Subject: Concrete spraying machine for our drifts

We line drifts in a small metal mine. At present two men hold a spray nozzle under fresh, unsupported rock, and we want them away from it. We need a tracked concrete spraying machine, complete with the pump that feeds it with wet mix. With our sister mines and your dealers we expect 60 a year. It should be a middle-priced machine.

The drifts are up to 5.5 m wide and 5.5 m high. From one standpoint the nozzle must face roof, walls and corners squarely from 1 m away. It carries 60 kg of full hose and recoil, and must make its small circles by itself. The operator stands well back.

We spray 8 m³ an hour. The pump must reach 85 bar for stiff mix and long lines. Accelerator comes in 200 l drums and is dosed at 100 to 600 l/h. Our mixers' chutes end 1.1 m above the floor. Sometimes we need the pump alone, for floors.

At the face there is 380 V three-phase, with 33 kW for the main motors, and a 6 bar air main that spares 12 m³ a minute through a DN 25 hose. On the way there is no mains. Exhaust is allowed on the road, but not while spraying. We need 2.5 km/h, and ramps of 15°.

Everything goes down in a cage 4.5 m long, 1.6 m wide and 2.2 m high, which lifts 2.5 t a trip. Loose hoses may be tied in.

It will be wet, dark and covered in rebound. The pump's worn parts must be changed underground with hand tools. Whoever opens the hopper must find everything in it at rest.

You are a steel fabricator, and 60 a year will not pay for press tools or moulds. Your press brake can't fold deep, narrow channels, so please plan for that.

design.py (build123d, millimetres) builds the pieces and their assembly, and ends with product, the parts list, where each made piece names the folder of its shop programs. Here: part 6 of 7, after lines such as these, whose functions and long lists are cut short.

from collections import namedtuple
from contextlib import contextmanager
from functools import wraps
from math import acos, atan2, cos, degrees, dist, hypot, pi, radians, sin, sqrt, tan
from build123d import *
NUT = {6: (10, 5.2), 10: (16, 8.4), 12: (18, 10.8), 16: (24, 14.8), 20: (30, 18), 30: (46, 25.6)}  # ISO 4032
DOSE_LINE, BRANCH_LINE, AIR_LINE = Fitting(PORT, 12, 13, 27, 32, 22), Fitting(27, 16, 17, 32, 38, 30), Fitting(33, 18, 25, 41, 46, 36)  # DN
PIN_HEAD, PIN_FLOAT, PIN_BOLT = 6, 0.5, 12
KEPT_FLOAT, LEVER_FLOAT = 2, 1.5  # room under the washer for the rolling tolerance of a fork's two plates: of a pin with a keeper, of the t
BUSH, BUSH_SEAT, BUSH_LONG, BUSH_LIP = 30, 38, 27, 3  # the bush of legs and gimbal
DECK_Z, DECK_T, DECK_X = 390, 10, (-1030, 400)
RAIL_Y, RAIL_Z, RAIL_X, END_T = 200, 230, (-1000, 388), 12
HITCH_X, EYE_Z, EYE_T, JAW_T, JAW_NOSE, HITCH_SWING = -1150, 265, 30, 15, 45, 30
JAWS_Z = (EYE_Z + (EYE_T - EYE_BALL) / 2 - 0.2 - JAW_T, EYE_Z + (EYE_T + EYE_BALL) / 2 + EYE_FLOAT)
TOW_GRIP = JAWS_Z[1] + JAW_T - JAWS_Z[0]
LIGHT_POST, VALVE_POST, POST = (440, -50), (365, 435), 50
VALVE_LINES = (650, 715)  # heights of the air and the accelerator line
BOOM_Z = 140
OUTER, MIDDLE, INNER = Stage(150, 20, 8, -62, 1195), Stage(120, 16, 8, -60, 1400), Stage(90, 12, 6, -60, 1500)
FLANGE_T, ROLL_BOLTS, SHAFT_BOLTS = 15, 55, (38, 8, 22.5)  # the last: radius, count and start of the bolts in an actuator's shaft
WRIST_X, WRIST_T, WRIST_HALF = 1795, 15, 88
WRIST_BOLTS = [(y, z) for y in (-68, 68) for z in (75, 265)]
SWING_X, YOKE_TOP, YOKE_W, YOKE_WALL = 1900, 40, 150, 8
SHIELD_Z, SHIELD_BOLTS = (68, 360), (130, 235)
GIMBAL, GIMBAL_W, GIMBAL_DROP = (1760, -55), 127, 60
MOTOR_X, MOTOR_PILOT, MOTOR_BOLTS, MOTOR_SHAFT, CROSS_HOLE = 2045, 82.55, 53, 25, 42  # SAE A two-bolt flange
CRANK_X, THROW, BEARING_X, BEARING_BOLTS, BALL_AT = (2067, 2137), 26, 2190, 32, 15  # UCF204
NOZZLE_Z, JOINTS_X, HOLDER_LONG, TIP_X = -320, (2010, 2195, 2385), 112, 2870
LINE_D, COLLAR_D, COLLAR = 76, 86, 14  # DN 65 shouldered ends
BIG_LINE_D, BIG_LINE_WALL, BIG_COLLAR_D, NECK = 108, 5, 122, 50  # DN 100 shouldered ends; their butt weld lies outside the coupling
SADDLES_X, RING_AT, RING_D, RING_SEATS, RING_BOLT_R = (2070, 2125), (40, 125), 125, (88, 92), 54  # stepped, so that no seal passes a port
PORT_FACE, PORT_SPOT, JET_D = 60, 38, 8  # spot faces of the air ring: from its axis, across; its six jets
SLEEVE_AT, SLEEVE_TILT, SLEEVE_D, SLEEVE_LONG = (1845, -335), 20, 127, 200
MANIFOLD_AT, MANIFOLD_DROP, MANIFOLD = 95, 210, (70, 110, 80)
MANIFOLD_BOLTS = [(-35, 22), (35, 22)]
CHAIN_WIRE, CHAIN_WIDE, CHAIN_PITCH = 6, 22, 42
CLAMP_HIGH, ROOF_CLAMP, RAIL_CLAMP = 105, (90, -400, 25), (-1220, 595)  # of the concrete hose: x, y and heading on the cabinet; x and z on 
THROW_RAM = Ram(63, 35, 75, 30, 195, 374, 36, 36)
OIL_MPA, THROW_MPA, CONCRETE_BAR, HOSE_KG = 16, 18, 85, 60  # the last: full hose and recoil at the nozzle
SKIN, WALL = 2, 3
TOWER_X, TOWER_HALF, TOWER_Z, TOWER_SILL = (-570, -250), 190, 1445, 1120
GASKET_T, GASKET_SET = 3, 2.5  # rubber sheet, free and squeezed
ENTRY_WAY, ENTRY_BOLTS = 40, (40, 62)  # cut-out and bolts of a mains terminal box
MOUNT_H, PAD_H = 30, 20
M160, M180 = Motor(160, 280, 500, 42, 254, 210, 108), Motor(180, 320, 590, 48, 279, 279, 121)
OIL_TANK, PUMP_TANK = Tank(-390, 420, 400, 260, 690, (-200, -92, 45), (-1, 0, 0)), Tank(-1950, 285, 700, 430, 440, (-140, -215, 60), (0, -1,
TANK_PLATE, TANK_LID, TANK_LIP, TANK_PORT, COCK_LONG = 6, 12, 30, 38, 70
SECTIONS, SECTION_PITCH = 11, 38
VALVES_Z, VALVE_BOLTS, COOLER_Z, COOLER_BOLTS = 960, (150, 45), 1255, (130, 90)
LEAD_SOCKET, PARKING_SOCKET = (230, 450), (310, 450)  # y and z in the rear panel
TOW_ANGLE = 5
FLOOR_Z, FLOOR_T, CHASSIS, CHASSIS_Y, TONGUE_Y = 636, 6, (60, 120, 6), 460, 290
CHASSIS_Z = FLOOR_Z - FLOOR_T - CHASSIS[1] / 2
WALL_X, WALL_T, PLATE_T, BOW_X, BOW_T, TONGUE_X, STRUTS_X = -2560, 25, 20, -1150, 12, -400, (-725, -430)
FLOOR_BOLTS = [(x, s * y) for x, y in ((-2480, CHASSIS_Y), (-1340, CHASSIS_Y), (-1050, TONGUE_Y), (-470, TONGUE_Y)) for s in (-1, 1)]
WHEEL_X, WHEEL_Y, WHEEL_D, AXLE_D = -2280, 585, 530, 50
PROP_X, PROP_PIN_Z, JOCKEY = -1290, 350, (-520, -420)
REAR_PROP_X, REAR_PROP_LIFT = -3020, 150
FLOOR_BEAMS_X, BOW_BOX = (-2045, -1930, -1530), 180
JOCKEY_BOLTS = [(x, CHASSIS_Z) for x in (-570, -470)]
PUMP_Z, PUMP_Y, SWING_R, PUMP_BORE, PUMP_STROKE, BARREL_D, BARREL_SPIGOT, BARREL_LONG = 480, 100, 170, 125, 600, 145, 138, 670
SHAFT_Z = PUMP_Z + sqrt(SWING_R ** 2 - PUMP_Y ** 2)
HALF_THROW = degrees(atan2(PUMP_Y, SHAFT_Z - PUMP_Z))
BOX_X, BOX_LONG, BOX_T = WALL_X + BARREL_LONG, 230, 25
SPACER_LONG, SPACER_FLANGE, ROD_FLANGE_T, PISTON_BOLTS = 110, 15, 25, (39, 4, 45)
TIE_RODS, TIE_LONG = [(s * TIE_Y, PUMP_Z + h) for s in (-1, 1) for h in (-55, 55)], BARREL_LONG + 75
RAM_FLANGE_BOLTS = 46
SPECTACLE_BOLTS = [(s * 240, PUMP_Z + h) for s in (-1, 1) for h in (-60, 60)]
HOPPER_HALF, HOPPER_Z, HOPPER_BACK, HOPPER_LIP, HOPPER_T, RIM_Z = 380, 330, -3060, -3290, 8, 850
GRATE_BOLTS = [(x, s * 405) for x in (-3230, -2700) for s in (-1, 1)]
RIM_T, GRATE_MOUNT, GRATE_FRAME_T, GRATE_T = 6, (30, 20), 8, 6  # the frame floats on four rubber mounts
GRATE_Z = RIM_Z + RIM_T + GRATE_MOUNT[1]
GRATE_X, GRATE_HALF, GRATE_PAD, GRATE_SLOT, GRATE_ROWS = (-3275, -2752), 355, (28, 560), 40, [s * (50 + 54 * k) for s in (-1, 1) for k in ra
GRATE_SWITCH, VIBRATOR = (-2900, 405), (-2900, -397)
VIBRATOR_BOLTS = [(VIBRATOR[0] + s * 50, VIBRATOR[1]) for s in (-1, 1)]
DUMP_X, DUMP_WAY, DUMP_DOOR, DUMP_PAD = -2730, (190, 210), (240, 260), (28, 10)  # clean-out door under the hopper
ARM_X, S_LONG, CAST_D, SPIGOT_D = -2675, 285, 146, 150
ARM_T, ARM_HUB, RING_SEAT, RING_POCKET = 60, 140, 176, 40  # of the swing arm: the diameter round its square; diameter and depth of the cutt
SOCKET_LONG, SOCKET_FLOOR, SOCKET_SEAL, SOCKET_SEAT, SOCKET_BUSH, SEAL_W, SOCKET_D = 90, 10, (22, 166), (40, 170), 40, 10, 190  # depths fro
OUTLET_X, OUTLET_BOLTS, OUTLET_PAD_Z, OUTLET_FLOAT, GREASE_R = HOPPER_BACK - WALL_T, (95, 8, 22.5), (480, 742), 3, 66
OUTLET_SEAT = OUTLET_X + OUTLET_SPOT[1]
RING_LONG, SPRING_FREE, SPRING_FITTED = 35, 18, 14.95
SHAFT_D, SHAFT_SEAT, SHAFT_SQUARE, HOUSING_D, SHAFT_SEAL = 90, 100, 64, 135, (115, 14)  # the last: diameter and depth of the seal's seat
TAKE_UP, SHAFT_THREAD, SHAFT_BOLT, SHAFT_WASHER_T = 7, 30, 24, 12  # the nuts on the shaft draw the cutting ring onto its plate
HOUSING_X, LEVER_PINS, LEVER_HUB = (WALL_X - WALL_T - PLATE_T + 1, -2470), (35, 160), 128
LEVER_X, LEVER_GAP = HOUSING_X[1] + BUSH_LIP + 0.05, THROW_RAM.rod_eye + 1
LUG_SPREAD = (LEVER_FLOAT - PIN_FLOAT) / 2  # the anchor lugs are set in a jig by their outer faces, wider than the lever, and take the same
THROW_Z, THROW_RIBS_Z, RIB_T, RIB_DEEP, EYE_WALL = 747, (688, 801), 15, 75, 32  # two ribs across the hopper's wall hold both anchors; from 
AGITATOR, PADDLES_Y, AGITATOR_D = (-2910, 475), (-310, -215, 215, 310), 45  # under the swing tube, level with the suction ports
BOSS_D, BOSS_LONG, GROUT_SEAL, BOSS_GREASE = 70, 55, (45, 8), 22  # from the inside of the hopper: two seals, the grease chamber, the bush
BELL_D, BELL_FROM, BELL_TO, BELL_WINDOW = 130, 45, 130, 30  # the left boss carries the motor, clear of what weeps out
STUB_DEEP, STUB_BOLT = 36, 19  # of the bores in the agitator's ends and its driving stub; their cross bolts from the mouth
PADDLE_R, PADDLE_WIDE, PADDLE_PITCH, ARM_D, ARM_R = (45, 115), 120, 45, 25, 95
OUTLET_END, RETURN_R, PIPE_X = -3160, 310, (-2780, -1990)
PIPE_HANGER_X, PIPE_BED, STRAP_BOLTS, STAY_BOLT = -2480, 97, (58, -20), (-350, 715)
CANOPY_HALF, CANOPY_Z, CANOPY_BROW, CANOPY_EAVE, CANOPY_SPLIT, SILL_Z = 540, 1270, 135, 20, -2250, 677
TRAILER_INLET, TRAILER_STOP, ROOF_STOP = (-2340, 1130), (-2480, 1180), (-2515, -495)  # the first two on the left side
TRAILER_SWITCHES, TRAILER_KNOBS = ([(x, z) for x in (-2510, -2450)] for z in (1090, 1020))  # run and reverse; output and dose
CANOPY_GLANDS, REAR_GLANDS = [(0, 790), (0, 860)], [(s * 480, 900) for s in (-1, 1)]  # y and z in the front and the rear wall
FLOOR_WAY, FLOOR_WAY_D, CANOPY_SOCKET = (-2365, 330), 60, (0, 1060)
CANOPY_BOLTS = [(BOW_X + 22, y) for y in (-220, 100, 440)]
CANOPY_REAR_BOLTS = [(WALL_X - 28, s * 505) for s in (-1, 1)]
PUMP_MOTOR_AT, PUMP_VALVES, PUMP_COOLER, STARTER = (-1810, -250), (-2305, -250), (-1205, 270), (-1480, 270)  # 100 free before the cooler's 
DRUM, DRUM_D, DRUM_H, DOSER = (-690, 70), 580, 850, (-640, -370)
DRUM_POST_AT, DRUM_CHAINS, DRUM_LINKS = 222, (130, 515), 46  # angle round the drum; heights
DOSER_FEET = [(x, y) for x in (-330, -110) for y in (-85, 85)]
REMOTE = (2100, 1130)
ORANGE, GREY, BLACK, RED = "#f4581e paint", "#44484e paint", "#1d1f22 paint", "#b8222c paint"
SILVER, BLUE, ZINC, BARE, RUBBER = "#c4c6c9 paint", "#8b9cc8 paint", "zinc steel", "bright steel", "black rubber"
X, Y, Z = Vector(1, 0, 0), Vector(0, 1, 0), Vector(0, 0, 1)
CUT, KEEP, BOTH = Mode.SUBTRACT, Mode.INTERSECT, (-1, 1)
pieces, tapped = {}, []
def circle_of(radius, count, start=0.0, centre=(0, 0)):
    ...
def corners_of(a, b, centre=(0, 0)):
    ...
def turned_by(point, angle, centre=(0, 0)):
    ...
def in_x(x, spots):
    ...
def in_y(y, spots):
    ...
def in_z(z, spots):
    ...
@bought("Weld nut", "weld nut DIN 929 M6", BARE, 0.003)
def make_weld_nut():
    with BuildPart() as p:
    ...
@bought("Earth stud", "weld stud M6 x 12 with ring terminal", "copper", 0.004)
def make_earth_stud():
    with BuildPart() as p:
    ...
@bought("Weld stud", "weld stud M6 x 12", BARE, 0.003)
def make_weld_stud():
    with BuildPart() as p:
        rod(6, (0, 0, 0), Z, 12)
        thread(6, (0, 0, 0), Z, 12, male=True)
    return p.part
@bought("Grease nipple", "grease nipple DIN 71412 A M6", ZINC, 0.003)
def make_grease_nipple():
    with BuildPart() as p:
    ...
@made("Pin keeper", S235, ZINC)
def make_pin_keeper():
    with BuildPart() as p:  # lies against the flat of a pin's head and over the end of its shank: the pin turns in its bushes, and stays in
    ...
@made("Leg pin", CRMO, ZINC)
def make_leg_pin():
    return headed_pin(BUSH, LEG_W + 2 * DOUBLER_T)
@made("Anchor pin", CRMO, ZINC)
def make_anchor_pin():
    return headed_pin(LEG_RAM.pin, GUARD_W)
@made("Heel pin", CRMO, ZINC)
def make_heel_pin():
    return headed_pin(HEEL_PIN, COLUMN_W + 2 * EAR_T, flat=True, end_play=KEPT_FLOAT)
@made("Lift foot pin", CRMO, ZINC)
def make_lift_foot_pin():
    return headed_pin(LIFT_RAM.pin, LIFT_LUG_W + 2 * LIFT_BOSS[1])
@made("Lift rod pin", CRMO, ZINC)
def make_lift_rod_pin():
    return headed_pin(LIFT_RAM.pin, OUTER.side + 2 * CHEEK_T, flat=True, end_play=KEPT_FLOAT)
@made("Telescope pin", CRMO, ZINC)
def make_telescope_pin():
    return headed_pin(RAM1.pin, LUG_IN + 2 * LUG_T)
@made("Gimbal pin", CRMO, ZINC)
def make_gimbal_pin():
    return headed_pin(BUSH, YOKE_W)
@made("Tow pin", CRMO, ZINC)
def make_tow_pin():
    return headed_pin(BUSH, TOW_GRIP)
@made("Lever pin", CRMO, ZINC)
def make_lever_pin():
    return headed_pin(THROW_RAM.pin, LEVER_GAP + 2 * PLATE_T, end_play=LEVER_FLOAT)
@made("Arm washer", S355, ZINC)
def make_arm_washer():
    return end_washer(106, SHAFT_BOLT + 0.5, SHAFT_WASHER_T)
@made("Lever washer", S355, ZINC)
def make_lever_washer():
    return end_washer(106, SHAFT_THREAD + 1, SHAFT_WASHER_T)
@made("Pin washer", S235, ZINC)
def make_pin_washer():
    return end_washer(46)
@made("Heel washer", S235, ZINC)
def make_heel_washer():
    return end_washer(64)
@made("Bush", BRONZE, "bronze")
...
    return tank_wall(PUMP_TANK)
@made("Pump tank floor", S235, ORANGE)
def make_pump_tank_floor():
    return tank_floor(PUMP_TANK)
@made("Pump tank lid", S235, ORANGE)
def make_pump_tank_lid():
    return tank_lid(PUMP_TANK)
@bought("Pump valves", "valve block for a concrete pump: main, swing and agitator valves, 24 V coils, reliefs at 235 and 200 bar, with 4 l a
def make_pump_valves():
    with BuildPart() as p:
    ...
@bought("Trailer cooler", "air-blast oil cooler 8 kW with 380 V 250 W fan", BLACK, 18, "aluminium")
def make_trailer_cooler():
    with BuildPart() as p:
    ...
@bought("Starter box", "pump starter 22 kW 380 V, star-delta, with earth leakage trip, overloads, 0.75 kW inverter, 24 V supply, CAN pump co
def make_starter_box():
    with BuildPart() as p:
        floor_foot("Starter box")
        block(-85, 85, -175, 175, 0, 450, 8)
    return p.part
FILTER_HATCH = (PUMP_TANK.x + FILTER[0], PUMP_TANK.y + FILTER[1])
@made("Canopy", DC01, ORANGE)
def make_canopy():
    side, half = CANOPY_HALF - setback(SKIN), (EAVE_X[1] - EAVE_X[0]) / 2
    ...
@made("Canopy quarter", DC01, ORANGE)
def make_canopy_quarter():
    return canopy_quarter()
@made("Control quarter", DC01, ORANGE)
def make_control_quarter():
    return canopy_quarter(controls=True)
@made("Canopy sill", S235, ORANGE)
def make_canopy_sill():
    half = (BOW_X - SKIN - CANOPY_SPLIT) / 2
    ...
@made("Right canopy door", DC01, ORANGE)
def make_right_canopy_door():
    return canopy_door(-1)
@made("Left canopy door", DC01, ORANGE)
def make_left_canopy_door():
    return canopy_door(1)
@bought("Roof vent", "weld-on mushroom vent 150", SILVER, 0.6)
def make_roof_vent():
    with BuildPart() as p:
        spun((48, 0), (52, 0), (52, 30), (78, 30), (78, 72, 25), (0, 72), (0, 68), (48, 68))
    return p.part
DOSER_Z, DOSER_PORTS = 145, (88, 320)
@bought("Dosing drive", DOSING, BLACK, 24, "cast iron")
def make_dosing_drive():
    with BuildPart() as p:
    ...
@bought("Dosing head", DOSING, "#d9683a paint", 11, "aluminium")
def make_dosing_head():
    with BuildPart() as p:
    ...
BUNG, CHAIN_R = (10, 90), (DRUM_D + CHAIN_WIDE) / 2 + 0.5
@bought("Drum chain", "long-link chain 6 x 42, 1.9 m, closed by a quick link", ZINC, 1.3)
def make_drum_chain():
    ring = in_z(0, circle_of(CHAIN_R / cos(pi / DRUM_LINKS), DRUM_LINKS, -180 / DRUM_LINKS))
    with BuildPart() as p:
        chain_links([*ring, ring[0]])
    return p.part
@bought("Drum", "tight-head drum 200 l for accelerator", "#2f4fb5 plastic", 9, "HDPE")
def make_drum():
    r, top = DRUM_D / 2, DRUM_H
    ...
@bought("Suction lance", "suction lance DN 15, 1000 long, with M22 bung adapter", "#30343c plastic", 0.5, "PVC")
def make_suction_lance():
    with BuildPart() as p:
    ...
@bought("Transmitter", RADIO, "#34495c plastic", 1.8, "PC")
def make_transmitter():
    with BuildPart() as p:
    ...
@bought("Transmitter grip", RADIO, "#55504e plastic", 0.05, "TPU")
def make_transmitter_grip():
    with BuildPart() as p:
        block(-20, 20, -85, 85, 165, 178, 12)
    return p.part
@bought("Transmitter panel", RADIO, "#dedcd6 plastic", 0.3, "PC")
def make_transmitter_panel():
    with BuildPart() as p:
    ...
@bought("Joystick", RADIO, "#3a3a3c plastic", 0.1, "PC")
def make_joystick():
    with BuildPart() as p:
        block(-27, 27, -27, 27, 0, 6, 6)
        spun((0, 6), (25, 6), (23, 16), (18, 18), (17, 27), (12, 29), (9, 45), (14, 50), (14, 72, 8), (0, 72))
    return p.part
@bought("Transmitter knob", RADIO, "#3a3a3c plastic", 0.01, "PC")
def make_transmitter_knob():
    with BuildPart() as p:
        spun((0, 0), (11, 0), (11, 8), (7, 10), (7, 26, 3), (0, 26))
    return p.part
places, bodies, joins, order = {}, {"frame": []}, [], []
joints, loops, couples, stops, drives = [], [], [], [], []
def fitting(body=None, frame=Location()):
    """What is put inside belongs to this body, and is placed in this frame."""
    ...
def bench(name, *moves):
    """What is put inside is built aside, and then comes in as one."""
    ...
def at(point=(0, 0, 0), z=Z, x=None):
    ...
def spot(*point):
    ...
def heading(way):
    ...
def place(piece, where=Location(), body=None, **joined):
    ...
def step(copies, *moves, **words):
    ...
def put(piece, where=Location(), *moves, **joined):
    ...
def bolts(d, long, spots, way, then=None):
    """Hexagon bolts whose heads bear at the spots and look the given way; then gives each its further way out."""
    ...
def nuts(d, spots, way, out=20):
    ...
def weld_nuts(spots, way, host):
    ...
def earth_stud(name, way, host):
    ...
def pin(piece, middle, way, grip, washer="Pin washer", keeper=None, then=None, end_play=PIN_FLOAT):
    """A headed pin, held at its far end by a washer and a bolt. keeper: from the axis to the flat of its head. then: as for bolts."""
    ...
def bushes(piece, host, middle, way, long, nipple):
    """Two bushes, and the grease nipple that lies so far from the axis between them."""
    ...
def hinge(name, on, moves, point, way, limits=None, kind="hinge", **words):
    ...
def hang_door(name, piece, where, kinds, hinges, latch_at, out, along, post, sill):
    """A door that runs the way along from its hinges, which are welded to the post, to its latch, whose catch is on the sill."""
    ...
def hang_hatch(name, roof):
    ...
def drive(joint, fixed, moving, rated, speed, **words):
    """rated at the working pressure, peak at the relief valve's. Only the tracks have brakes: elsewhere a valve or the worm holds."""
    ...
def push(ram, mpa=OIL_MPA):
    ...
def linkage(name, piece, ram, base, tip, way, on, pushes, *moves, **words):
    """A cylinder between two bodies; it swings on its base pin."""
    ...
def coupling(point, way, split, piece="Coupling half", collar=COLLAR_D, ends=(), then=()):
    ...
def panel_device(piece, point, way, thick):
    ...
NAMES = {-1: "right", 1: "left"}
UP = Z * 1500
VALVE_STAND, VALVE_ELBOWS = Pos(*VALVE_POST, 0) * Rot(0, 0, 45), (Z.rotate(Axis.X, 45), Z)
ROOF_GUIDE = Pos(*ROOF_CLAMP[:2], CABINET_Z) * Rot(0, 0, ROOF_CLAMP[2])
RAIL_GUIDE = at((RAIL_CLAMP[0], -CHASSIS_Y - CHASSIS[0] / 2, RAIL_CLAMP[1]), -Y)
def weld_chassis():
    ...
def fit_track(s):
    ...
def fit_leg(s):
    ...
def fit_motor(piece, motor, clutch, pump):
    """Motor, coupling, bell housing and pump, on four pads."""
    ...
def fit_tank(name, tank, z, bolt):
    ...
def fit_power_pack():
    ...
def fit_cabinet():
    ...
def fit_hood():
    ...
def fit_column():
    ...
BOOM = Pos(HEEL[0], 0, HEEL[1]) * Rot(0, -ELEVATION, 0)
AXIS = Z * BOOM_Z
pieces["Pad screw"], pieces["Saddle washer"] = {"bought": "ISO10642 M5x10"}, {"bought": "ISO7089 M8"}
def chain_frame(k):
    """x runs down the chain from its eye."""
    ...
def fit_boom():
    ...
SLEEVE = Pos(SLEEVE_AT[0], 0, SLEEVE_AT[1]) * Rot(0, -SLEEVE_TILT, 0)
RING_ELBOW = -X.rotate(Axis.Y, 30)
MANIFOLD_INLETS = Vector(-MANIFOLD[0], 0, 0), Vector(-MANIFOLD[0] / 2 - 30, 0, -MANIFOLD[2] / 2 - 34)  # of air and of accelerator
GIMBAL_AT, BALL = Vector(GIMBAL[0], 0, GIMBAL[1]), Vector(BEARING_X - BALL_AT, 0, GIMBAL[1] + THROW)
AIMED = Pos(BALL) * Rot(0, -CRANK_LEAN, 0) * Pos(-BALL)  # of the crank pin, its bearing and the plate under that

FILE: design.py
def fit_head():
    with fitting("inner boom", at(AXIS + X * (INNER.mouth + FLANGE_T), X, Z)):
        pair = place("Roll actuator"), place("Roll shaft", body="wrist")
        step(pair, Z * 100)
        bolts(12, 30, in_z(14, corners_of(ROLL_BOLTS, ROLL_BOLTS)), Z)
        hinge("roll", "inner boom", "wrist", (0, 0, ROLL_LONG), Z, [-180, 180])
        drive("roll", *pair, 900, 30)
    with fitting("wrist"):
        put("Wrist plate", Location(), X * 50)
        bolts(12, 35, in_x(WRIST_X + WRIST_T, circle_of(*SHAFT_BOLTS, (0, BOOM_Z))), X)
        top = at((SWING_X, 0, SWING_TOP), -Z)
        pair = place("Swing actuator", top), place("Swing shaft", top, "yoke")
        step(pair, X * 100)
        bolts(12, 35, in_x(WRIST_X, WRIST_BOLTS), -X, lambda bolt: (Y * bolt.Y * 4,))
        with bench("head shield", X * 250):
            put("Shield top")
            put("Head shield", Location(), Z * -50, weld="Shield top-1")
        for s in BOTH:
            bolts(8, 16, [(WRIST_X + WRIST_T / 2, s * SHIELD_HALF, z) for z in SHIELD_BOLTS], Y * s)
        hinge("swing", "wrist", "yoke", (SWING_X, 0, YOKE_TOP), Z, [-90, 90])
        drive("swing", *pair, 700, 30)
    with fitting("yoke"):
        with bench("yoke", Z * -100):
            put("Head yoke")
            put("Motor plate", Location(), Z * -200, weld="Head yoke-1")
        bolts(12, 25, in_z(YOKE_TOP - YOKE_WALL, circle_of(*SHAFT_BOLTS, (SWING_X, 0))), -Z)
        face = at((MOTOR_X, 0, GIMBAL[1]), X)
        pair = place("Orbital motor", face), place("Orbital shaft", face, "crank")
        step(pair, X * -65, Z * -200)
        bolts(10, 30, [(MOTOR_X - 16, s * MOTOR_BOLTS, GIMBAL[1]) for s in BOTH], -X, lambda _: (Z * -200,))
        hinge("wobble", "yoke", "crank", (MOTOR_X, 0, GIMBAL[1]), X)
        drive("wobble", *pair, 160, 360, brake=False)
        with bench("gimbal", Z * -150), fitting("gimbal"):
            bushes("Bush", put("Gimbal block", Pos(GIMBAL_AT)), GIMBAL_AT, Y, GIMBAL_W, X * -30)
        pin("Gimbal pin", GIMBAL_AT, -Y, YOKE_W)
        hinge("gimbal pitch", "yoke", "gimbal", GIMBAL_AT, Y, [-1, 8])
    with fitting("crank"):
        put("Crank", at((CRANK_X[0], 0, GIMBAL[1]), X, Z), X * 80)
        bolts(10, 80, [(MOTOR_X + CROSS_HOLE, -42, GIMBAL[1])], -Y)
    under = GIMBAL[1] - GIMBAL_DROP
    with fitting("rocker"), bench("rocker", Z * -300):
        rocker = put("Rocker")
        tube = put("Rocker sleeve", Pos(GIMBAL[0], 0, under - BUSH_LIP - 0.5 - ROCKER_SLEEVE) * Rot(0, 0, 180), Z * 100, weld=rocker)
        put("Rocker front", AIMED, Z * 200, weld=rocker)
        saddles = [put("Nozzle saddle", Pos(x, 0, 0), Z * -50, weld=rocker) for x in SADDLES_X]
        pipe = put("Nozzle pipe", at((JOINTS_X[0], 0, NOZZLE_Z), X), Z * -100, weld=saddles)
        hangers = [put("Sleeve hanger", Pos(0, s * (HANGER_Y + HANGER_T / 2), 0), Z * -50, weld=rocker) for s in BOTH]
        with fitting(frame=SLEEVE):
            guard = put("Hose sleeve", at(z=-X, x=Z), Z * -100, weld=hangers)
            put("Manifold lug", Pos(-MANIFOLD_AT + MANIFOLD[0] / 2, 0, 0), Z * -50, weld=guard)
        bushes("Bush", tube, (GIMBAL[0], 0, under - BUSH_LIP - 0.5 - ROCKER_SLEEVE / 2), Z, ROCKER_SLEEVE, X * -28)
        with fitting(frame=AIMED):
            face, spots = at((BEARING_X, 0, BALL.Z), -X), corners_of(BEARING_BOLTS, BEARING_BOLTS, (0, BALL.Z))
            step([place("Bearing housing", face), insert := place("Bearing insert", face, "crank")], Z * 150)
            bolts(10, 35, in_x(BEARING_X + END_T, spots), X)
            nuts(10, in_x(BEARING_X - 12, spots), -X)
    with fitting("gimbal"):
        low = under + 15 - JOURNAL
        put("Gimbal journal", Pos(GIMBAL[0], 0, low), Z * -88, X * -200)
        put("Pin washer", at((GIMBAL[0], 0, low), -Z), X * -200)
        bolts(12, 110, [(GIMBAL[0], 0, low - PIN_HEAD)], -Z)
        hinge("gimbal yaw", "gimbal", "rocker", GIMBAL_AT, Z, [-4, 4])
    with fitting("crank", AIMED):
        put("Crank pin", at((BEARING_X - 2, 0, BALL.Z), X), X * 100, press=insert)  # a slip fit that the insert's set screws lock
        loops.append({"between": ["rocker", "crank"], "type": "ball", "at": spot(BALL), "axis": heading(X)})
    with fitting("rocker"):
        with fitting(frame=SLEEVE):
            with fitting(frame=Pos(-MANIFOLD_AT + MANIFOLD[0] / 2, 0, -MANIFOLD_DROP)):
                put("Air manifold", Location(), X * -50)
                bolts(8, 25, in_x(8, MANIFOLD_BOLTS), X)
                for s in BOTH:
                    put("Branch elbow", at((-MANIFOLD[0] / 2, s * MANIFOLD[1] / 2, 0), Y * s, Z), Y * s * 30)
                put("Port elbow", at((-MANIFOLD[0] / 2, 0, -MANIFOLD[2] / 2), -Z, -X), Z * -30)
                for port, valve, union in zip(MANIFOLD_INLETS, ("Air check valve", "Check valve"), ("Air union", "Hose nipple")):
                    put(valve, at(port, -X), X * -30)  # a blocked nozzle must not drive grout back into either line
                    put(union, at(port - X * VALVE_LONG, -X), X * -30)
        ends = [Vector(x, 0, NOZZLE_Z) for x in JOINTS_X]
        tail = put("Hose tail", at(ends[0], -X), Y * -150)
        coupling(ends[0], X, Y, ends=[tail, pipe])
        with bench("mixer", X * 100), fitting(frame=at(ends[1], X)):
            core = put("Mixer core")
            for piece, z in zip(("Front seal", "Rear seal"), reversed(O_RINGS_AT)):
                put(piece, Pos(0, 0, z), Z * -(z + 10))
            put("Air ring", Pos(0, 0, RING_AT[0]) * Rot(0, 0, 90), Z * -140)
            bolts(6, 25, in_z(RING_AT[1] + 12, circle_of(RING_BOLT_R, 4, 45)), Z)
        coupling(ends[1], X, Y, ends=[pipe, core])
        with bench("tip", X * 100):
            holder = put("Tip holder", at(ends[2], X))
            put("Nozzle tip", at(ends[2], X), X * -500)
        coupling(ends[2], X, Y, ends=[core, holder])
        for s in BOTH:
            put("Branch elbow", at(ends[1] + Vector(AIR_AT, s * PORT_FACE, 0), Y * s, RING_ELBOW), Y * s * 30)


TRAILER = Pos(HITCH_X, 0, 0) * Rot(0, 0, TOW_ANGLE)
S_VALVE = Pos(0, 0, SHAFT_Z) * Rot(-HALF_THROW, 0, 0)
BOSSES = ("Agitator boss", "Motor boss")


def fit_stand(name, x, y, host, way, lift=0):
    with fitting(frame=Pos(x, y, 0)):
        put("Stand socket", Location(), way * 50, weld=host)
        with fitting(frame=Pos(0, 0, lift)), bench(name, Z * (-250 - lift)):
            foot = put("Stand foot", Location(), Z * -50, weld=put("Stand leg"))
            put("Stand loop", Pos(0, 44 * y / abs(y), 126), Z * 50, weld=foot)
        bolts(12, 90, [(35, 0, PROP_PIN_Z)], X)
        put("Nut M12", at((-35, 0, PROP_PIN_Z), -X), X * -40)


def fit_dump_door(belly):
    low, edge = HOPPER_Z - DUMP_PAD[1], DUMP_DOOR[1] / 2
    pads = [put("Dump pad", Pos(DUMP_X, s * (edge + 2 + DUMP_PAD[0] / 2), low), Z * -50, weld=belly) for s in BOTH]
    hang_door("dump door", "Dump door", Pos(DUMP_X, 0, low), ("Door", "Lid"), [(DUMP_X + s * 65, -edge - 1, low) for s in BOTH], (DUMP_X, edge - 49, low), -Z, Y, *pads)
    put("Dump seal", at((DUMP_X, 0, HOPPER_Z), -Z), X * -260, glue=belly)


def weld_trailer():
    wall, side = put("Hopper wall"), HOPPER_HALF - HOPPER_SIDE_T / 2
    belly = put("Hopper belly", Location(), X * -100, weld=wall)
    sides = [put("Hopper side", Pos(0, s * side, 0), Y * s * 50, weld=[wall, belly]) for s in BOTH]
    for s, piece, plate in zip(BOTH, BOSSES, sides):
        put(piece, at((AGITATOR[0], s * HOPPER_IN, AGITATOR[1]), Y * s, Z), Y * s * 50, weld=plate)
    put("Shaft housing", at((HOUSING_X[0], 0, SHAFT_Z), X, Z), X * 150, weld=wall)
    put("Outlet rib", Location(), X * -50, weld=put("Outlet pad", Location(), X * -50, weld=[belly, *sides]))
    rim = put("Hopper rim", Location(), Z * 50, weld=[wall, *sides])
    put("Splash guard", Location(), Z * 50, weld=rim)
    earth_stud("hopper", X, wall)
    fit_dump_door(belly)
    rails = [put("Trailer rail", Pos(WALL_X, s * CHASSIS_Y, CHASSIS_Z), X * 50, weld=wall) for s in BOTH]
    bow = put("Bow plate", Location(), X * 50, weld=rails)
    for s, rail in zip(BOTH, rails):
        with fitting(frame=Pos(BOW_X - BOW_T - CHASSIS[0] / 2, s * (CHASSIS_Y - CHASSIS[0] / 2 - BOW_BOX), CHASSIS_Z) * Rot(0, 0, s * 90)):
            put("Bow cap", Location(), X * -50, weld=[bow, put("Bow box", Location(), Z * 150, weld=[bow, rail])])
    tongue = [put("Tongue rail", Pos(BOW_X, s * TONGUE_Y, CHASSIS_Z), X * 50, weld=bow) for s in BOTH]
    struts = [put("Tongue strut", Pos(x, CHASSIS[0] / 2 - TONGUE_Y, CHASSIS_Z) * Rot(0, 0, 90), Z * 150, weld=tongue) for x in STRUTS_X]
    cheeks = [put("Drawbar cheek", Pos(0, s * (30 + BOW_T / 2), 0), Z * -50, weld=struts) for s in BOTH]
    put("Eye bearing", Pos(0, 0, EYE_Z + EYE_T / 2), Z * -60, press=put("Tow eye", Location(), X * 250, weld=cheeks))
    put("Eye circlip", Pos(0, 0, CIRCLIP_Z), Z * -40)
    hangers = [put("Axle hanger", Pos(WHEEL_X, s * CHASSIS_Y, 0), Z * -50, weld=rail) for s, rail in zip(BOTH, rails)]
    put("Trailer axle", Pos(WHEEL_X, 0, WHEEL_D / 2), Z * -100, weld=hangers)
    step([place("Motor pad", at(point, -Y), weld=tongue[0]) for point in in_y(-TONGUE_Y - CHASSIS[0] / 2, JOCKEY_BOLTS)], Y * -30)
    put("Pipe hanger", Pos(PIPE_HANGER_X, 0, 0), Y * -50, weld=rails[0])
    put("Line clamp", RAIL_GUIDE, Y * -50, weld=rails[0])
    ribs = [put("Throw rib", Pos(0, 0, z), X * 50, weld=wall) for z in THROW_RIBS_Z]
    for s, rail, plate in zip(BOTH, rails, sides):
        for x in (LEVER_X - LUG_SPREAD, FORK_X - PLATE_T + LUG_SPREAD):
            put("Throw lug", Pos(x, s * THROW_Y, 0), Y * s * 80, weld=ribs)
        fit_stand(f"{NAMES[s]} stand", PROP_X, s * CHASSIS_Y, rail, -Z)
        fit_stand(f"{NAMES[s]} rear stand", REAR_PROP_X, s * (HOPPER_HALF + 35), plate, Y * s, REAR_PROP_LIFT)


def fit_piston(name):
    """Along z from the piston's face."""
    spots, radial = circle_of(*PISTON_BOLTS), lambda bolt: (Vector(bolt.X, bolt.Y) * 2,)
    with fitting(name), bench(name, Z * -260):
        put("Concrete piston")
        put("Piston spacer", Pos(0, 0, PISTON_LONG), Z * 50)
        bolts(10, 35, in_z(PISTON_LONG + SPACER_FLANGE, spots), Z, radial)
        put("Rod flange", Pos(0, 0, PISTON_LONG + SPACER_LONG), Z * 50)
        bolts(10, 35, in_z(PISTON_LONG + SPACER_LONG - SPACER_FLANGE, spots), -Z, radial)


def fit_pumping_unit():
    step([place("Tie rod", at((WALL_BACK + 1, y, z), -X)) for y, z in TIE_RODS], X * (RIB_DEEP + 35), Z * 600)
    with bench("pumping unit", X * 126, Z * 700):
        tub = put("Water box tub")
        put("Water box back", Location(), X * -50, weld=tub)
        put("Water box front", Location(), X * 50, weld=tub)
        for s, (y, z) in zip(BOTH, BARRELS):
            name, back = f"{NAMES[s]} piston", PUMP_STROKE * (s < 0)
            with bench(f"{NAMES[s]} drive cylinder", X * 950):
                step(pair := (place("Drive cylinder", at((DRIVE_X, y, z), X)), place("Drive piston rod", at((WALL_X + ROD_END + back, y, z), X), name)))
                put("Flange seal", at((DRIVE_X + FLANGE_GROOVE - 1.5, y, z), X), X * -800)
            bolts(12, 40, in_x(DRIVE_X + 20, corners_of(RAM_FLANGE_BOLTS, RAM_FLANGE_BOLTS, (y, z))), X)  # class 10.9, tightened to 120 N m
            with fitting(frame=at((WALL_X + back, y, z), X)):
                fit_piston(name)
            with fitting(frame=at((WALL_X, y, z), X)), bench(f"{NAMES[s]} barrel", Z * -760):
                put("Concrete cylinder")
                for way, groove in zip(BOTH, BARREL_SEALS):
                    put("Barrel seal", Pos(0, 0, groove), Z * way * 25)
            limits = [back - PUMP_STROKE, back]
            hinge(name, "trailer", name, (WALL_X, y, z), -X, limits, "slide")
            stops.extend({"joint": name, "at": end, "between": pair} for end in limits)
            drive(name, *pair, pi / 40 * PUMP_BORE ** 2 * CONCRETE_BAR, 265, brake=False)
    nuts(20, in_x(BOX_X + BOX_T, TIE_RODS), X, 50)  # tightened crosswise to 130 N m and no more: they draw the back plate over the barrels
    with fitting(frame=at((TUB_X, 0, TUB_Z[0] - GASKET_SET), -Z)):
        with bench("water box cover", Z * 50):
            cover = put("Water box cover")
            put("Drain plug", Pos(0, 0, 6), Z * 30, weld=cover)
            put("Water box gasket", Pos(0, 0, -GASKET_T), Z * -30, glue=cover)
        bolts(6, 16, in_z(6, TUB_BOLTS), Z)
    put("Spectacle plate", Location(), X * -30, Z * 600)
    bolts(12, 40, in_x(WALL_BACK - PLATE_T, SPECTACLE_BOLTS), -X, lambda _: (X * -40, UP))


def fit_agitator():
    with fitting("agitator", Pos(AGITATOR[0], 0, AGITATOR[1])):
        for s, boss in zip(BOTH, BOSSES):
            with fitting("trailer", at(Y * s * HOPPER_IN, Y * s, Z)):
                put("Bush", Pos(0, 0, BOSS_LONG), Z * 120, press=f"{boss}-1")
                for k in (1, 0):
                    put("Agitator seal", Pos(0, 0, k * GROUT_SEAL[1]), Z * -40, press=f"{boss}-1")
                put("Grease nipple", at((BOSS_D / 2, 0, BOSS_GREASE), X), X * 12)
        with bench("agitator", Z * 700):
            shaft = put("Agitator shaft", at(Y * AGITATOR_Y, -Y))
            for k, y in enumerate(PADDLES_Y):
                way = (Z, X)[k % 2]
                arm = put("Agitator arm", at(Y * y, way), way * 150, weld=shaft)
                for out in (way, -way):
                    face = out.cross(Y) * cos(radians(PADDLE_PITCH)) - Y * (y / abs(y)) * sin(radians(PADDLE_PITCH))
                    put("Agitator paddle", at(Y * y, face, out), out * 60, weld=arm)
        for s, piece in zip(BOTH, ("Agitator stub", "Driving stub")):
            put(piece, at(Y * s * STUB_HEAD_Y, Y * s, X * -s), Y * s * 180)
            bolts(10, 45, [(0, s * (AGITATOR_Y - STUB_BOLT), AGITATOR_D / 2)], Z)
        face = at(Y * (HOPPER_IN + BELL_TO), -Y)
        pair = place("Orbital motor", face, "trailer"), place("Orbital shaft", face * Rot(0, 0, 90))
        step(pair, Y * 100)
        put("Bolt M10x45", Pos(0, HOPPER_IN + BELL_TO - CROSS_HOLE, AGITATOR_D / 2), Z * 120, Y * 250)
        with fitting("trailer"):
            bolts(10, 30, [(s * MOTOR_BOLTS, HOPPER_IN + BELL_TO + 16, 0) for s in BOTH], Y, lambda _: (Z * 150, Y * 200))
        hinge("agitator", "trailer", "agitator", (0, 0, 0), -Y)
        drive("agitator", *pair, 160, 180, brake=False)

def fit_swing_valve():
    seat = HOUSING_X[0] + SHAFT_SEAL[1]
    bushes("Swing bush", "Shaft housing-1", ((seat + HOUSING_X[1]) / 2, 0, SHAFT_Z), X, HOUSING_X[1] - seat, Z * HOUSING_D / 2)
    put("Shaft seal", at((HOUSING_X[0], 0, SHAFT_Z), X), X * -30, press="Shaft housing-1")
    with fitting("swing tube", S_VALVE):
        mouth, tail, lift = Vector(ARM_X + ARM_T - RING_POCKET, 0, -SWING_R), Vector(ARM_X - S_LONG, 0, 0), Z.rotate(Axis.X, HALF_THROW)
        with bench("swing tube", lift * 265, X * -40, lift * 700):
            arm = put("Swing arm")
            tube = put("Swing tube", Pos(ARM_X, 0, 0) * Rot(90, 0, 0), X * -50, weld=arm)
            with fitting(frame=at(tail, -X)):
                socket = put("Tube socket", Location(), Z * 50, weld=tube)
                put("Outlet seal", Pos(0, 0, SOCKET_SEAL[0] + 0.5), Z * 80)
                put("Socket bush", Pos(0, 0, SOCKET_SEAT[0]), Z * 60, press=socket)
                put("Outlet wiper", at(Z * SOCKET_LONG, -Z), Z * 30, press=socket)
            put("Ring spring", at(mouth, X), X * 60)
            put("Cutting ring", at(mouth + X * SPRING_FITTED, X), X * 60)
        put("Lever shaft", at((ARM_X + 0.5, 0, 0), X), X * 230)
        put("Arm washer", at((ARM_X, 0, 0), -X), X * -20)
        bolts(SHAFT_BOLT, 50, [(ARM_X - SHAFT_WASHER_T, 0, 0)], -X)
        with bench("throw lever", X * 160):
            hub = put("Lever hub", at((LEVER_X + PLATE_T, 0, 0), X))
            for x, way in ((LEVER_X, -X), (FORK_X - PLATE_T, X)):
                put("Throw lever", Pos(x, 0, 0), way * 50, weld=hub)
        put("Lever washer", at((FORK_X, 0, 0), X), X * 80)
        for k in (0, 1):
            put("Shaft nut", at((FORK_X + SHAFT_WASHER_T + k * NUT[SHAFT_THREAD][1], 0, 0), X), X * 70)
        hinge("swing tube", "trailer", "swing tube", (ARM_X, 0, 0), X, [0, 2 * HALF_THROW])
    for s in reversed(BOTH):
        x, name = LEVER_X + PLATE_T + LEVER_GAP / 2, f"{NAMES[s]} throw"
        base, tip = in_x(x, ((s * THROW_Y, THROW_Z), turned_by((s * LEVER_PINS[0], LEVER_PINS[1]), -HALF_THROW, (0, SHAFT_Z))))
        swung = {"at": spot(base), "axis": heading(X * -s), "angle": 18 if s > 0 else 14}  # its eye is slid between the lugs, then its rod is let down into the fork
        pair = linkage(name, "Throw", THROW_RAM, base, tip, X * s, "trailer", "swing tube", Vector(0, -s * 80, 14), Z * 300, turn=swung)
        stops.append({"joint": "swing tube", "at": 2 * HALF_THROW * (s > 0), "between": pair})
        pin("Lever pin", base, X, LEVER_GAP + 2 * (PLATE_T + LUG_SPREAD))
        with fitting("swing tube"):
            pin("Lever pin", tip, X, LEVER_GAP + 2 * PLATE_T, then=lambda _: (X * -10, Y * 700), end_play=LEVER_FLOAT)
    drive("swing tube", *pair, push(THROW_RAM, THROW_MPA) * 0.102, 240, brake=False)
    with fitting(frame=at((OUTLET_SEAT, 0, SHAFT_Z), -X, -Z)):  # its grease nipple looks to the left, along the pad
        outlet = put("Outlet", Location(), Z * 130)
        bolts(12, 50, in_z(OUTLET_FLANGE[1], circle_of(*OUTLET_BOLTS)), Z)
        put("Grease nipple", at(GREASE_WAYS[0][1], -Y), Y * -12)
        bolts(8, 12, [GREASE_WAYS[1][1]], Z)  # plugs the drilling
    return outlet


def fit_grate():
    top, (rear, front) = GRATE_Z + GRATE_FRAME_T, GRATE_X
    step([place("Grate mount", Pos(x, y, RIM_Z + RIM_T)) for x, y in GRATE_BOLTS], Z * 30)
    with bench("grate", Z * 500):
        frame = put("Grate frame")
        pads = [put("Grate pad", Pos(x, 0, top), Z * 30, weld=frame) for x in (front + 2 + GRATE_PAD[0] / 2, rear - 2 - GRATE_PAD[0] / 2)]
        hinges = [(front + 1, s * (GRATE_PAD[1] / 2 - 50), top + GRATE_T) for s in BOTH]
        hang_door("grate", "Grate", Location(), ("Door", "Lid"), hinges, (rear + 49, 0, top + GRATE_T), Z, -X, *pads)
        put("Grate switch", Pos(*GRATE_SWITCH, GRATE_Z), Z * -30)
        put("Grate vibrator", Pos(*VIBRATOR, top), Z * 50)
        bolts(8, 16, in_z(top + 8, VIBRATOR_BOLTS), Z)
    bolts(8, 16, in_z(top, GRATE_BOLTS), Z)


def fit_trailer_deck():
    with bench("trailer floor", Z * 47, X * 190, UP):
        floor = put("Trailer floor")
        for x in FLOOR_BEAMS_X:
            put("Floor beam", at((x, 2 + CHASSIS[0] / 2 - CHASSIS_Y, CHASSIS_TOP - POST / 2), Y), Z * -60, weld=floor)
        put("Floor grommet", Pos(*FLOOR_WAY, CHASSIS_TOP), Z * 20)
        earth_stud("floor", Z, floor)
        with fitting(frame=Pos(*DRUM, FLOOR_Z) * Rot(0, 0, DRUM_POST_AT)):
            stem = put("Drum post", Pos(CHAIN_R + (CHAIN_WIDE + POST) / 2, 0, 0), Z * 50, weld=floor)
            for z in DRUM_CHAINS:
                put("Drum chain", Pos(0, 0, z), X * -50, weld=stem)  # one link is welded on; a quick link opens it for the next drum
        step([place("Motor pad", Pos(DOSER[0] + x, DOSER[1] + y, FLOOR_Z), weld=floor) for x, y in DOSER_FEET], Z * 30)
        motor = Pos(*PUMP_MOTOR_AT, FLOOR_Z) * Rot(0, 0, 90)
        for x, y in motor_feet(M180):
            put("Motor pad", motor * Pos(x, y, 0), Z * 50, weld=floor)
    bolts(6, 12, in_z(FLOOR_Z, FLOOR_BOLTS), Z, lambda bolt: (Y * bolt.Y,))
    for piece, feet in BOX_FEET.items():
        put(piece, Pos((Vector(feet[0]) + Vector(feet[1])) / 2 + Z * FLOOR_Z), UP)
        bolts(6, 12, in_z(FLOOR_Z + 6, feet), Z, lambda _: (X * -60, UP))
    with fitting(frame=motor * Pos(0, 0, PAD_H)):
        fit_motor("Trailer motor", M180, "Trailer coupling", "Trailer pump")
    fit_tank("Pump tank", PUMP_TANK, FLOOR_Z, 30)
    for x, y in tank_feet(PUMP_TANK):
        put("Nut M10", at((x, y, CHASSIS_TOP), -Z), Z * -20, Y * (PUMP_TANK.y - y), Z * -250)
    with bench("canopy", UP):
        canopy = put("Canopy")
        put("Roof vent", Pos(-2140, -250, CANOPY_Z), Z * 50, weld=canopy)
        for s in BOTH:
            sill = put("Canopy sill", Pos((BOW_X - SKIN + CANOPY_SPLIT) / 2, 0, 0) * Rot(0, 0, 90 - 90 * s), X * -10, Y * s * 50, weld=canopy)
            quarter = put("Control quarter" if s > 0 else "Canopy quarter", Pos(0, s * (CANOPY_HALF - SKIN / 2), 0), Y * s * 50, weld=[canopy, sill])
            hinges, lock = [(x, s * CANOPY_HALF, CANOPY_Z - CANOPY_EAVE - 1) for x in (-2100, -1480)], (-1720, s * CANOPY_HALF, SILL_Z + 50)
            hang_door(f"{NAMES[s]} flap", f"{NAMES[s].title()} canopy door", Location(), ("Flap", "Lid"), hinges, lock, Y * s, -Z, canopy, sill)
        with fitting(frame=Pos(*FILTER_HATCH, CANOPY_Z) * Rot(0, 0, 180)):
            hang_hatch("filter hatch", canopy)
        earth_stud("canopy", -Z, canopy)
        entry_bolts = corners_of(*ENTRY_BOLTS, TRAILER_INLET)
        weld_nuts(in_y(CANOPY_HALF - SKIN, entry_bolts), -Y, quarter)
        put("Trailer isolator", at((TRAILER_INLET[0], CANOPY_HALF, TRAILER_INLET[1]), Y, -X), Y * 50)
        bolts(6, 16, in_y(CANOPY_HALF + ENTRY_FOOT, entry_bolts), Y)
        for piece, points, way in (("Stop button", in_y(CANOPY_HALF, [TRAILER_STOP]), Y), ("Stop button", in_z(CANOPY_Z, [ROOF_STOP]), Z), ("Selector switch", in_y(CANOPY_HALF, TRAILER_SWITCHES), Y),
                                   ("Setting knob", in_y(CANOPY_HALF, TRAILER_KNOBS), Y), ("Lead gland", in_x(BOW_X, CANOPY_GLANDS), X), ("Lead gland", in_x(WALL_X, REAR_GLANDS), -X),
                                   ("Parking socket", in_x(BOW_X, [CANOPY_SOCKET]), X)):
            for point in points:
                panel_device(piece, point, way, SKIN)
    bolts(6, 8, in_z(FLOOR_Z + SKIN, CANOPY_BOLTS) + in_z(RIM_Z + 6 + SKIN, CANOPY_REAR_BOLTS), Z)
    with fitting(frame=Pos(*DOSER, FLOOR_Z + PAD_H)):
        step([place("Dosing drive"), place("Dosing head")], UP)
        bolts(12, 25, in_z(10, DOSER_FEET), Z)
        put("Hose nipple", Pos(-55, DOSER_PORTS[0], DOSER_PORTS[1]), Z * 30)
        put("Pressure switch", at((-55, -DOSER_PORTS[0], DOSER_PORTS[1]), Z, -X), Z * 30)  # stops the pump against a shut valve
        put("Hose elbow", at((-55, -DOSER_PORTS[0], DOSER_PORTS[1] + VALVE_LONG), Z, -Y), Z * 30)
    put("Drum", Pos(*DRUM, FLOOR_Z), UP, rests=floor)
    put("Suction lance", Pos(DRUM[0] + BUNG[0], DRUM[1] + BUNG[1], FLOOR_Z + DRUM_H - 20), Z * 850)
    put("Jockey wheel", Pos(*JOCKEY, 0), Y * -100)
    bolts(12, 25, in_y(-TONGUE_Y - CHASSIS[0] / 2 - PAD_H - 8, JOCKEY_BOLTS), -Y)


def fit_trailer():
    with fitting("trailer", TRAILER):
        with bench("trailer", X * -500):
            weld_trailer()
            for s in BOTH:
                name, hub = f"{NAMES[s]} wheel", at((WHEEL_X, s * WHEEL_Y, WHEEL_D / 2), Y * s)
                step([rim := place("Wheel rim", hub, name), place("Tyre", hub, name)], Y * s * 250)
                with fitting(frame=hub):
                    put("Hub washer", Pos(0, 0, HUB_HALF + 0.05), Z * 50)
                    put("Castle nut", Pos(0, 0, HUB_HALF + STUB_WASHER + 0.05), Z * 50)
                    put("Split pin", Pos(0, 0, SPLIT_PIN_AT), X * 50)
                    put("Hub cap", Pos(0, 0, HUB_HALF), Z * 60, body=name, press=rim)
                hinge(name, "trailer", name, hub.position, Y)
            fit_pumping_unit()
            fit_agitator()
            outlet = fit_swing_valve()
            fit_grate()
            fit_trailer_deck()
            start, middle, end = (Vector(x, y, SHAFT_Z) for x, y in ((OUTLET_END, 0), (PIPE_X[0], -2 * RETURN_R), (PIPE_X[1], -2 * RETURN_R)))
            with bench("return bend", X * -1000):
                bend = put("Return bend", Pos(start))
                collars = [put("Pipe collar", at(point, -X), X * 40, weld=bend) for point in (start, middle)]
                put("Bend stay", Location(), Y * 50, weld=bend)
            bolts(12, 25, [(OUTLET_X - 8, *STAY_BOLT)], -X)
            coupling(start, X, Y, "Large coupling half", BIG_COLLAR_D, [outlet, collars[0]], (X * -150, Z * -350))
            taper = put("Line taper", at(middle, X), Z * 60, Y * -200)
            coupling(middle, X, Z, "Large coupling half", BIG_COLLAR_D, [collars[1], taper])
            put("Pipe strap", Pos(PIPE_HANGER_X + 8, middle.Y, middle.Z), Z * 100)
            bolts(6, 16, in_x(PIPE_HANGER_X + 14, strap_bolts((middle.Y, middle.Z))), X)
            coupling(end, X, Z, ends=[taper, put("Hose tail", at(end, X), X * 50)])
        hinge("hitch", "frame", "trailer", (0, 0, EYE_Z), Z, [s * HITCH_SWING - TOW_ANGLE for s in BOTH])  # the eye also tilts on its bearing
        stops.extend({"joint": "hitch", "at": s * HITCH_SWING - TOW_ANGLE, "between": [cheek, "Hitch jaw-1"]} for s, cheek in zip(BOTH, ("Drawbar cheek-2", "Drawbar cheek-1")))
    pin("Tow pin", (HITCH_X, 0, JAWS_Z[0] + TOW_GRIP / 2), Z, TOW_GRIP)
    put("Lead plug", at((DECK_X[0], *LEAD_SOCKET), -X), X * -30)


SPLICE, SPLICE_WAY = Vector(-750, -655, 710), X.rotate(Axis.Y, -45)


def fit_splice():
    """The coupling between the trailer's hose and the boom's; it hangs in the hose, and is listed with the frame."""
    with bench("splice", Y * -300):
        tails = [put("Hose tail", at(SPLICE, SPLICE_WAY * s), SPLICE_WAY * s * 50) for s in BOTH]
        coupling(SPLICE, SPLICE_WAY, Y, ends=tails)


def lay_transmitter():
    with fitting(frame=Pos(*REMOTE, 0) * Rot(0, 0, 23)):
        copies = [place("Transmitter"), place("Transmitter panel"), *(place("Joystick", Pos(x, -40, 83)) for x in (-95, 0, 95))]
        copies += [place("Transmitter knob", Pos(x, y, 83)) for x in (-115, -82, 82, 115) for y in (22, 60)]
        copies += [place("Transmitter grip", Pos(s * 186, 0, 0)) for s in BOTH]
        step(copies, UP)
    return copies


weld_chassis()
for hand in BOTH:
    fit_track(hand)
    fit_leg(hand)
fit_power_pack()
fit_hood()
fit_cabinet()
fit_column()
fit_boom()
with fitting(frame=BOOM):
    fit_head()
fit_trailer()
fit_splice()
transmitter = lay_transmitter()

for name in places:
    if name.startswith(("Bolt M", "Nut M")):
        pieces[name] = {"bought": ("ISO4017 " if name.startswith("Bolt") else "ISO4032 ") + name.split()[1]}


def on_nozzle(x):
    return (BOOM * Pos(x, 0, NOZZLE_Z)).position


def placed(piece, shape):
    return [where * shape for where in places[piece]]


# ======== Hoses and leads
# 380 V, 32 A: mains inlet > main breaker > contactor > 11 kW motor (22 A, lead 4 x 6 mm2); breaker > power supply.
# Earth: inlet > stud in the cabinet > studs on panel and deck; isolator > starter box > studs on floor, canopy and hopper; the motors by their leads.
# 24 V, 20 A: power supply, or battery and alternator under diesel > fuse block > controller (valve coils 1.2 A each on 2 A drivers,
#   engine stop and start), radio receiver and display (CAN), cooler fan 4 A, boom light 2 A, front light 0.8 A, beacon 0.4 A.
# Radio, 433 MHz: antenna on the cabinet's front > coaxial lead > the receiver's antenna socket.
# Stop circuit: hood button, panel button, the receiver's relays and, by socket, plug and drawbar lead, the trailer's two buttons in series > both safety relays >
#   contactors, coil supply of the valves, engine stop. The grate switch drops the trailer's relay alone; its dump valve then empties the accumulator.
#   Parted, each unit runs alone: the bridging plug goes into the crawler's socket, the trailer's plug into the parking socket on its canopy.
# Trailer, 380 V, 63 A: its own isolator > starter box > 22 kW motor (43 A, lead 7 x 10 mm2), cooler fan 0.6 A, vibrator 0.2 A, inverter > dosing pump 2 A;
#   24 V 5 A > valve coils, pressure switch, a stroke switch on each drive cylinder (at either, the controller throws the S-tube and reverses). Run, reverse, output and dose come from the trailer's panel, or by CAN from the transmitter.
# Oil, 160 bar, relief at 180: tank > pumps > valve bank > a pair of hoses to each drive; back through cooler and filter. The bank's load-sense line sets the electric
#   pump's regulator; both piston pumps drain their cases to tank. The trailer's accumulator, at 180 bar, throws the S-tube. The travel brakes open on oil pressure;
#   counterbalance and check valves hold cylinders and actuators. The operator steers by eye: the axes have no encoders, and end on their stops.
cables = []
LEAD, SIGNAL, EARTH = 8, 5, "#8fbf2a rubber"
DN12, DN16, DN19, DN25 = 21, 25, 28, 36  # over the main oil hoses, for 35 and 58 l/min on the crawler and 88 on the trailer


def via(body, *points, frame=Location(), across=Vector()):
    """A stretch of a cable on one body; across: from one cable of a pair to the other."""
    return [(body, (frame * Pos(point)).position, (frame * Pos(across)).position - frame.position) for point in points]


def lay(d, *stretches, count=1, finish=RUBBER):
    way = [point for stretch in stretches for point in stretch]
    for k in range(count):
        points = [point + across * (k - (count - 1) / 2) for _, point, across in way]
        chords = [(b - a).normalized() for a, b in zip(points, points[1:])]
        ways = [(a + b).normalized() for a, b in zip([chords[0], *chords], [*chords, chords[-1]])]
        cables.append({"d": d, "finish": finish, "through": [[body, point, heads] for (body, *_), point, heads in zip(way, points, ways)]})


def on_boom(body, *points, **words):
    return via(body, *points, frame=BOOM, **words)


def on_trailer(*points, **words):
    return via("trailer", *points, frame=TRAILER, **words)


def through_sling(chain, sling, beside=0):
    """Through the upper (0) or the lower loop (1) of a chain, in which a hose slides as the boom runs out."""
    return via(("outer boom", "middle boom")[chain], *((0, beside, z) for z in (-35, 35)), frame=BOOM * chain_frame(chain) * SLINGS[sling].location)


def lay_spray_lines():
    tail, rear, clamp = JOINTS_X[0] - TAIL_LONG, -SLEEVE_LONG, [(x, 0, CLAMP_HIGH) for x in (-40, 40)]
    lay(LINE_D, on_trailer(*((x, -2 * RETURN_R, SHAFT_Z) for x in (PIPE_X[1] + 50, -1600))), via("trailer", *clamp, frame=TRAILER * RAIL_GUIDE), on_trailer((-950, -600, 598), (-650, -580, 555)),
        via("frame", (-1510, -630, 345), (-1320, -640, 240), (-1125, -650, 255), (-970, -655, 380), SPLICE - SPLICE_WAY * TAIL_LONG, SPLICE - SPLICE_WAY * 45))  # the sag pays out as the hitch turns
    lay(LINE_D, via("frame", SPLICE + SPLICE_WAY * 45, SPLICE + SPLICE_WAY * TAIL_LONG, (-430, -640, 1030), (-220, -550, 1165)), via("frame", *clamp, frame=ROOF_GUIDE),
        via("outer boom", (430, -220, 1365)), through_sling(0, 0), via("middle boom", (1020, 20, 1570)), through_sling(1, 0),
        via("inner boom", (1380, 230, 1850), (1160, 600, 1970), (780, 930, 1830), (490, 1040, 1520), (350, 900, 1190), (390, 570, 1010), (560, 250, 970), (730, 40, 950)),
        via("rocker", (-830, 0, 0), (rear, 0, 0), frame=BOOM * SLEEVE), on_boom("rocker", (tail, 0, NOZZLE_Z), (JOINTS_X[0] - 50, 0, NOZZLE_Z)))
    radius, turns, wire, eye = SLEEVE_D / 2 + 6, 26, 9, 48
    coil = [(rear + 30 - 11 * k / 6 - 0.46 * (k / 6) ** 2, *turned_by((radius, 0), 60 * k)) for k in range(6 * turns + 5)]
    ring = Vector(coil[-1][0] - 15, 0, -radius - eye)  # its last turn is an eye for the air and the accelerator hose
    lay(wire, via("rocker", *coil, *(ring + Vector(-2 * k, *turned_by((0, eye), -60 * k)) for k in range(1, 7)), frame=BOOM * SLEEVE), finish=ORANGE)
    block_at = SLEEVE * Pos(-MANIFOLD_AT, 0, -MANIFOLD_DROP)
    stand = [[Vector(160 + high, 0, z) + way * out for out in (reach, reach + 45)] for z, way, (high, reach) in zip(VALVE_LINES, VALVE_ELBOWS, map(elbow_end, (AIR_LINE, DOSE_LINE)))]
    air, dose = (Vector(MANIFOLD[0] / 2 - VALVE_LONG - UNION_LONG, 0, 0) + port for port in MANIFOLD_INLETS)
    lay(AIR_LINE.hose, via("frame", *stand[0], frame=VALVE_STAND), via("frame", (640, 360, 900), (540, 0, 930), (420, -170, 1030)), via("column", (480, -140, 1250)), through_sling(0, 1, -11),
        via("outer boom", (960, 70, 1400), (1000, 330, 1330)), via("middle boom", (900, 620, 1240), (950, 770, 1340), (1050, 520, 1450), (1120, 150, 1520), (1200, -40, 1535)), through_sling(1, 1, -11),
        via("inner boom", (1480, 140, 1600), (1400, 370, 1450), (1080, 620, 1180), (900, 600, 900), (900, 360, 760), (1020, 100, 860)),
        via("rocker", ring + Vector(-130, 0, 0), ring + Z * 12, ring + Vector(220, 0, -15), frame=BOOM * SLEEVE), via("rocker", air - X * 80, air, frame=BOOM * block_at))
    lay(DOSE_LINE.hose, via("frame", *stand[1], frame=VALVE_STAND), via("frame", (460, 400, 1010), (320, 20, 1110), (330, -190, 1070), (460, -230, 1090)), via("column", (560, -90, 1230)), through_sling(0, 1, 18.5),
        via("outer boom", (935, 95, 1375), (965, 330, 1305)), via("middle boom", (865, 630, 1215), (945, 810, 1335), (1085, 530, 1450), (1155, 160, 1510), (1220, -5, 1540)), through_sling(1, 1, 18.5),
        via("inner boom", (1445, 150, 1585), (1380, 370, 1415), (1100, 620, 1140), (940, 600, 880), (950, 360, 740), (1060, 110, 835)),
        via("rocker", ring + Vector(-120, 0, -35), ring - Z * 22, ring + Vector(200, 0, -70), frame=BOOM * SLEEVE), via("rocker", dose - X * 80, dose, frame=BOOM * block_at))
    high, reach = elbow_end(BRANCH_LINE)
    for s in BOTH:
        elbow, side = Vector(JOINTS_X[1] + AIR_AT, s * (PORT_FACE + high), NOZZLE_Z), s * (MANIFOLD[1] / 2 + high)
        lay(BRANCH_LINE.hose, via("rocker", (0, side, reach), (0, side, reach + 45), frame=BOOM * block_at), on_boom("rocker", (1845, s * 105, -290), (1975, s * 110, -215), *(elbow + RING_ELBOW * out for out in (reach + 55, reach))))
    port, lance = Vector(DOSER[0] - 55, DOSER[1], FLOOR_Z + PAD_H + DOSER_PORTS[1]), Vector(DRUM[0] + BUNG[0], DRUM[1] + BUNG[1], FLOOR_Z + DRUM_H + 200)
    inlet, outlet = port + Y * DOSER_PORTS[0], port - Y * DOSER_PORTS[0] + Z * (VALVE_LONG + 34)
    lay(DOSE_LINE.hose, on_trailer(lance, lance + Z * 60, (-690, 20, 1915), (-700, -200, 1930), (-720, -370, 1730), (-700, -315, 1350), inlet + Z * 140, inlet + Z * 74))
    lay(26, on_trailer(outlet - Y * 87, outlet - Y * 95, (-650, -680, 950)), via("frame", (-1480, -720, 530), (-1060, -745, 330), (-680, -735, 470), (-410, -715, 870), (-270, -630, 1110), (-150, -490, 1270), (-170, -200, 1230), (-190, 100, 1150), (-90, 235, 920), (70, 205, 740)),
        via("frame", (-270, 0, VALVE_LINES[1]), (-234, 0, VALVE_LINES[1]), frame=VALVE_STAND))


def from_valves(section, *onward):
    x, y = TOWER_X[1] - TOWER_T - 117, SECTION_PITCH * (section - (SECTIONS - 1) / 2)
    return via("frame", (x, y, VALVES_Z), (x - 15, y, VALVES_Z), across=Z * 50) + via("frame", (x - 85, y, VALVES_Z - 70), across=X * -30) + via("frame", *onward, across=Z * -16)


def through_tower(section, s, slot):
    y, z = TOWER_WAYS[s > 0]
    return from_valves(section, (-385, (SECTION_PITCH * (section - 5) + y + 13 * slot) / 2, z + 14), (TOWER_X[1], y + 13 * slot, z))


def cock(tank, z):
    return Vector(tank.x, tank.y, z) + Vector(tank.port) + Vector(tank.way) * COCK_LONG


def leak_port(tank, z):
    """Over a tank's lid from the right, and down into its leak-oil union."""
    top = Vector(tank.x + LEAK_PORT[0], tank.y + LEAK_PORT[1], z + tank.high + 40)
    return top + Vector(0, -48, 72), top + Z * 30, top
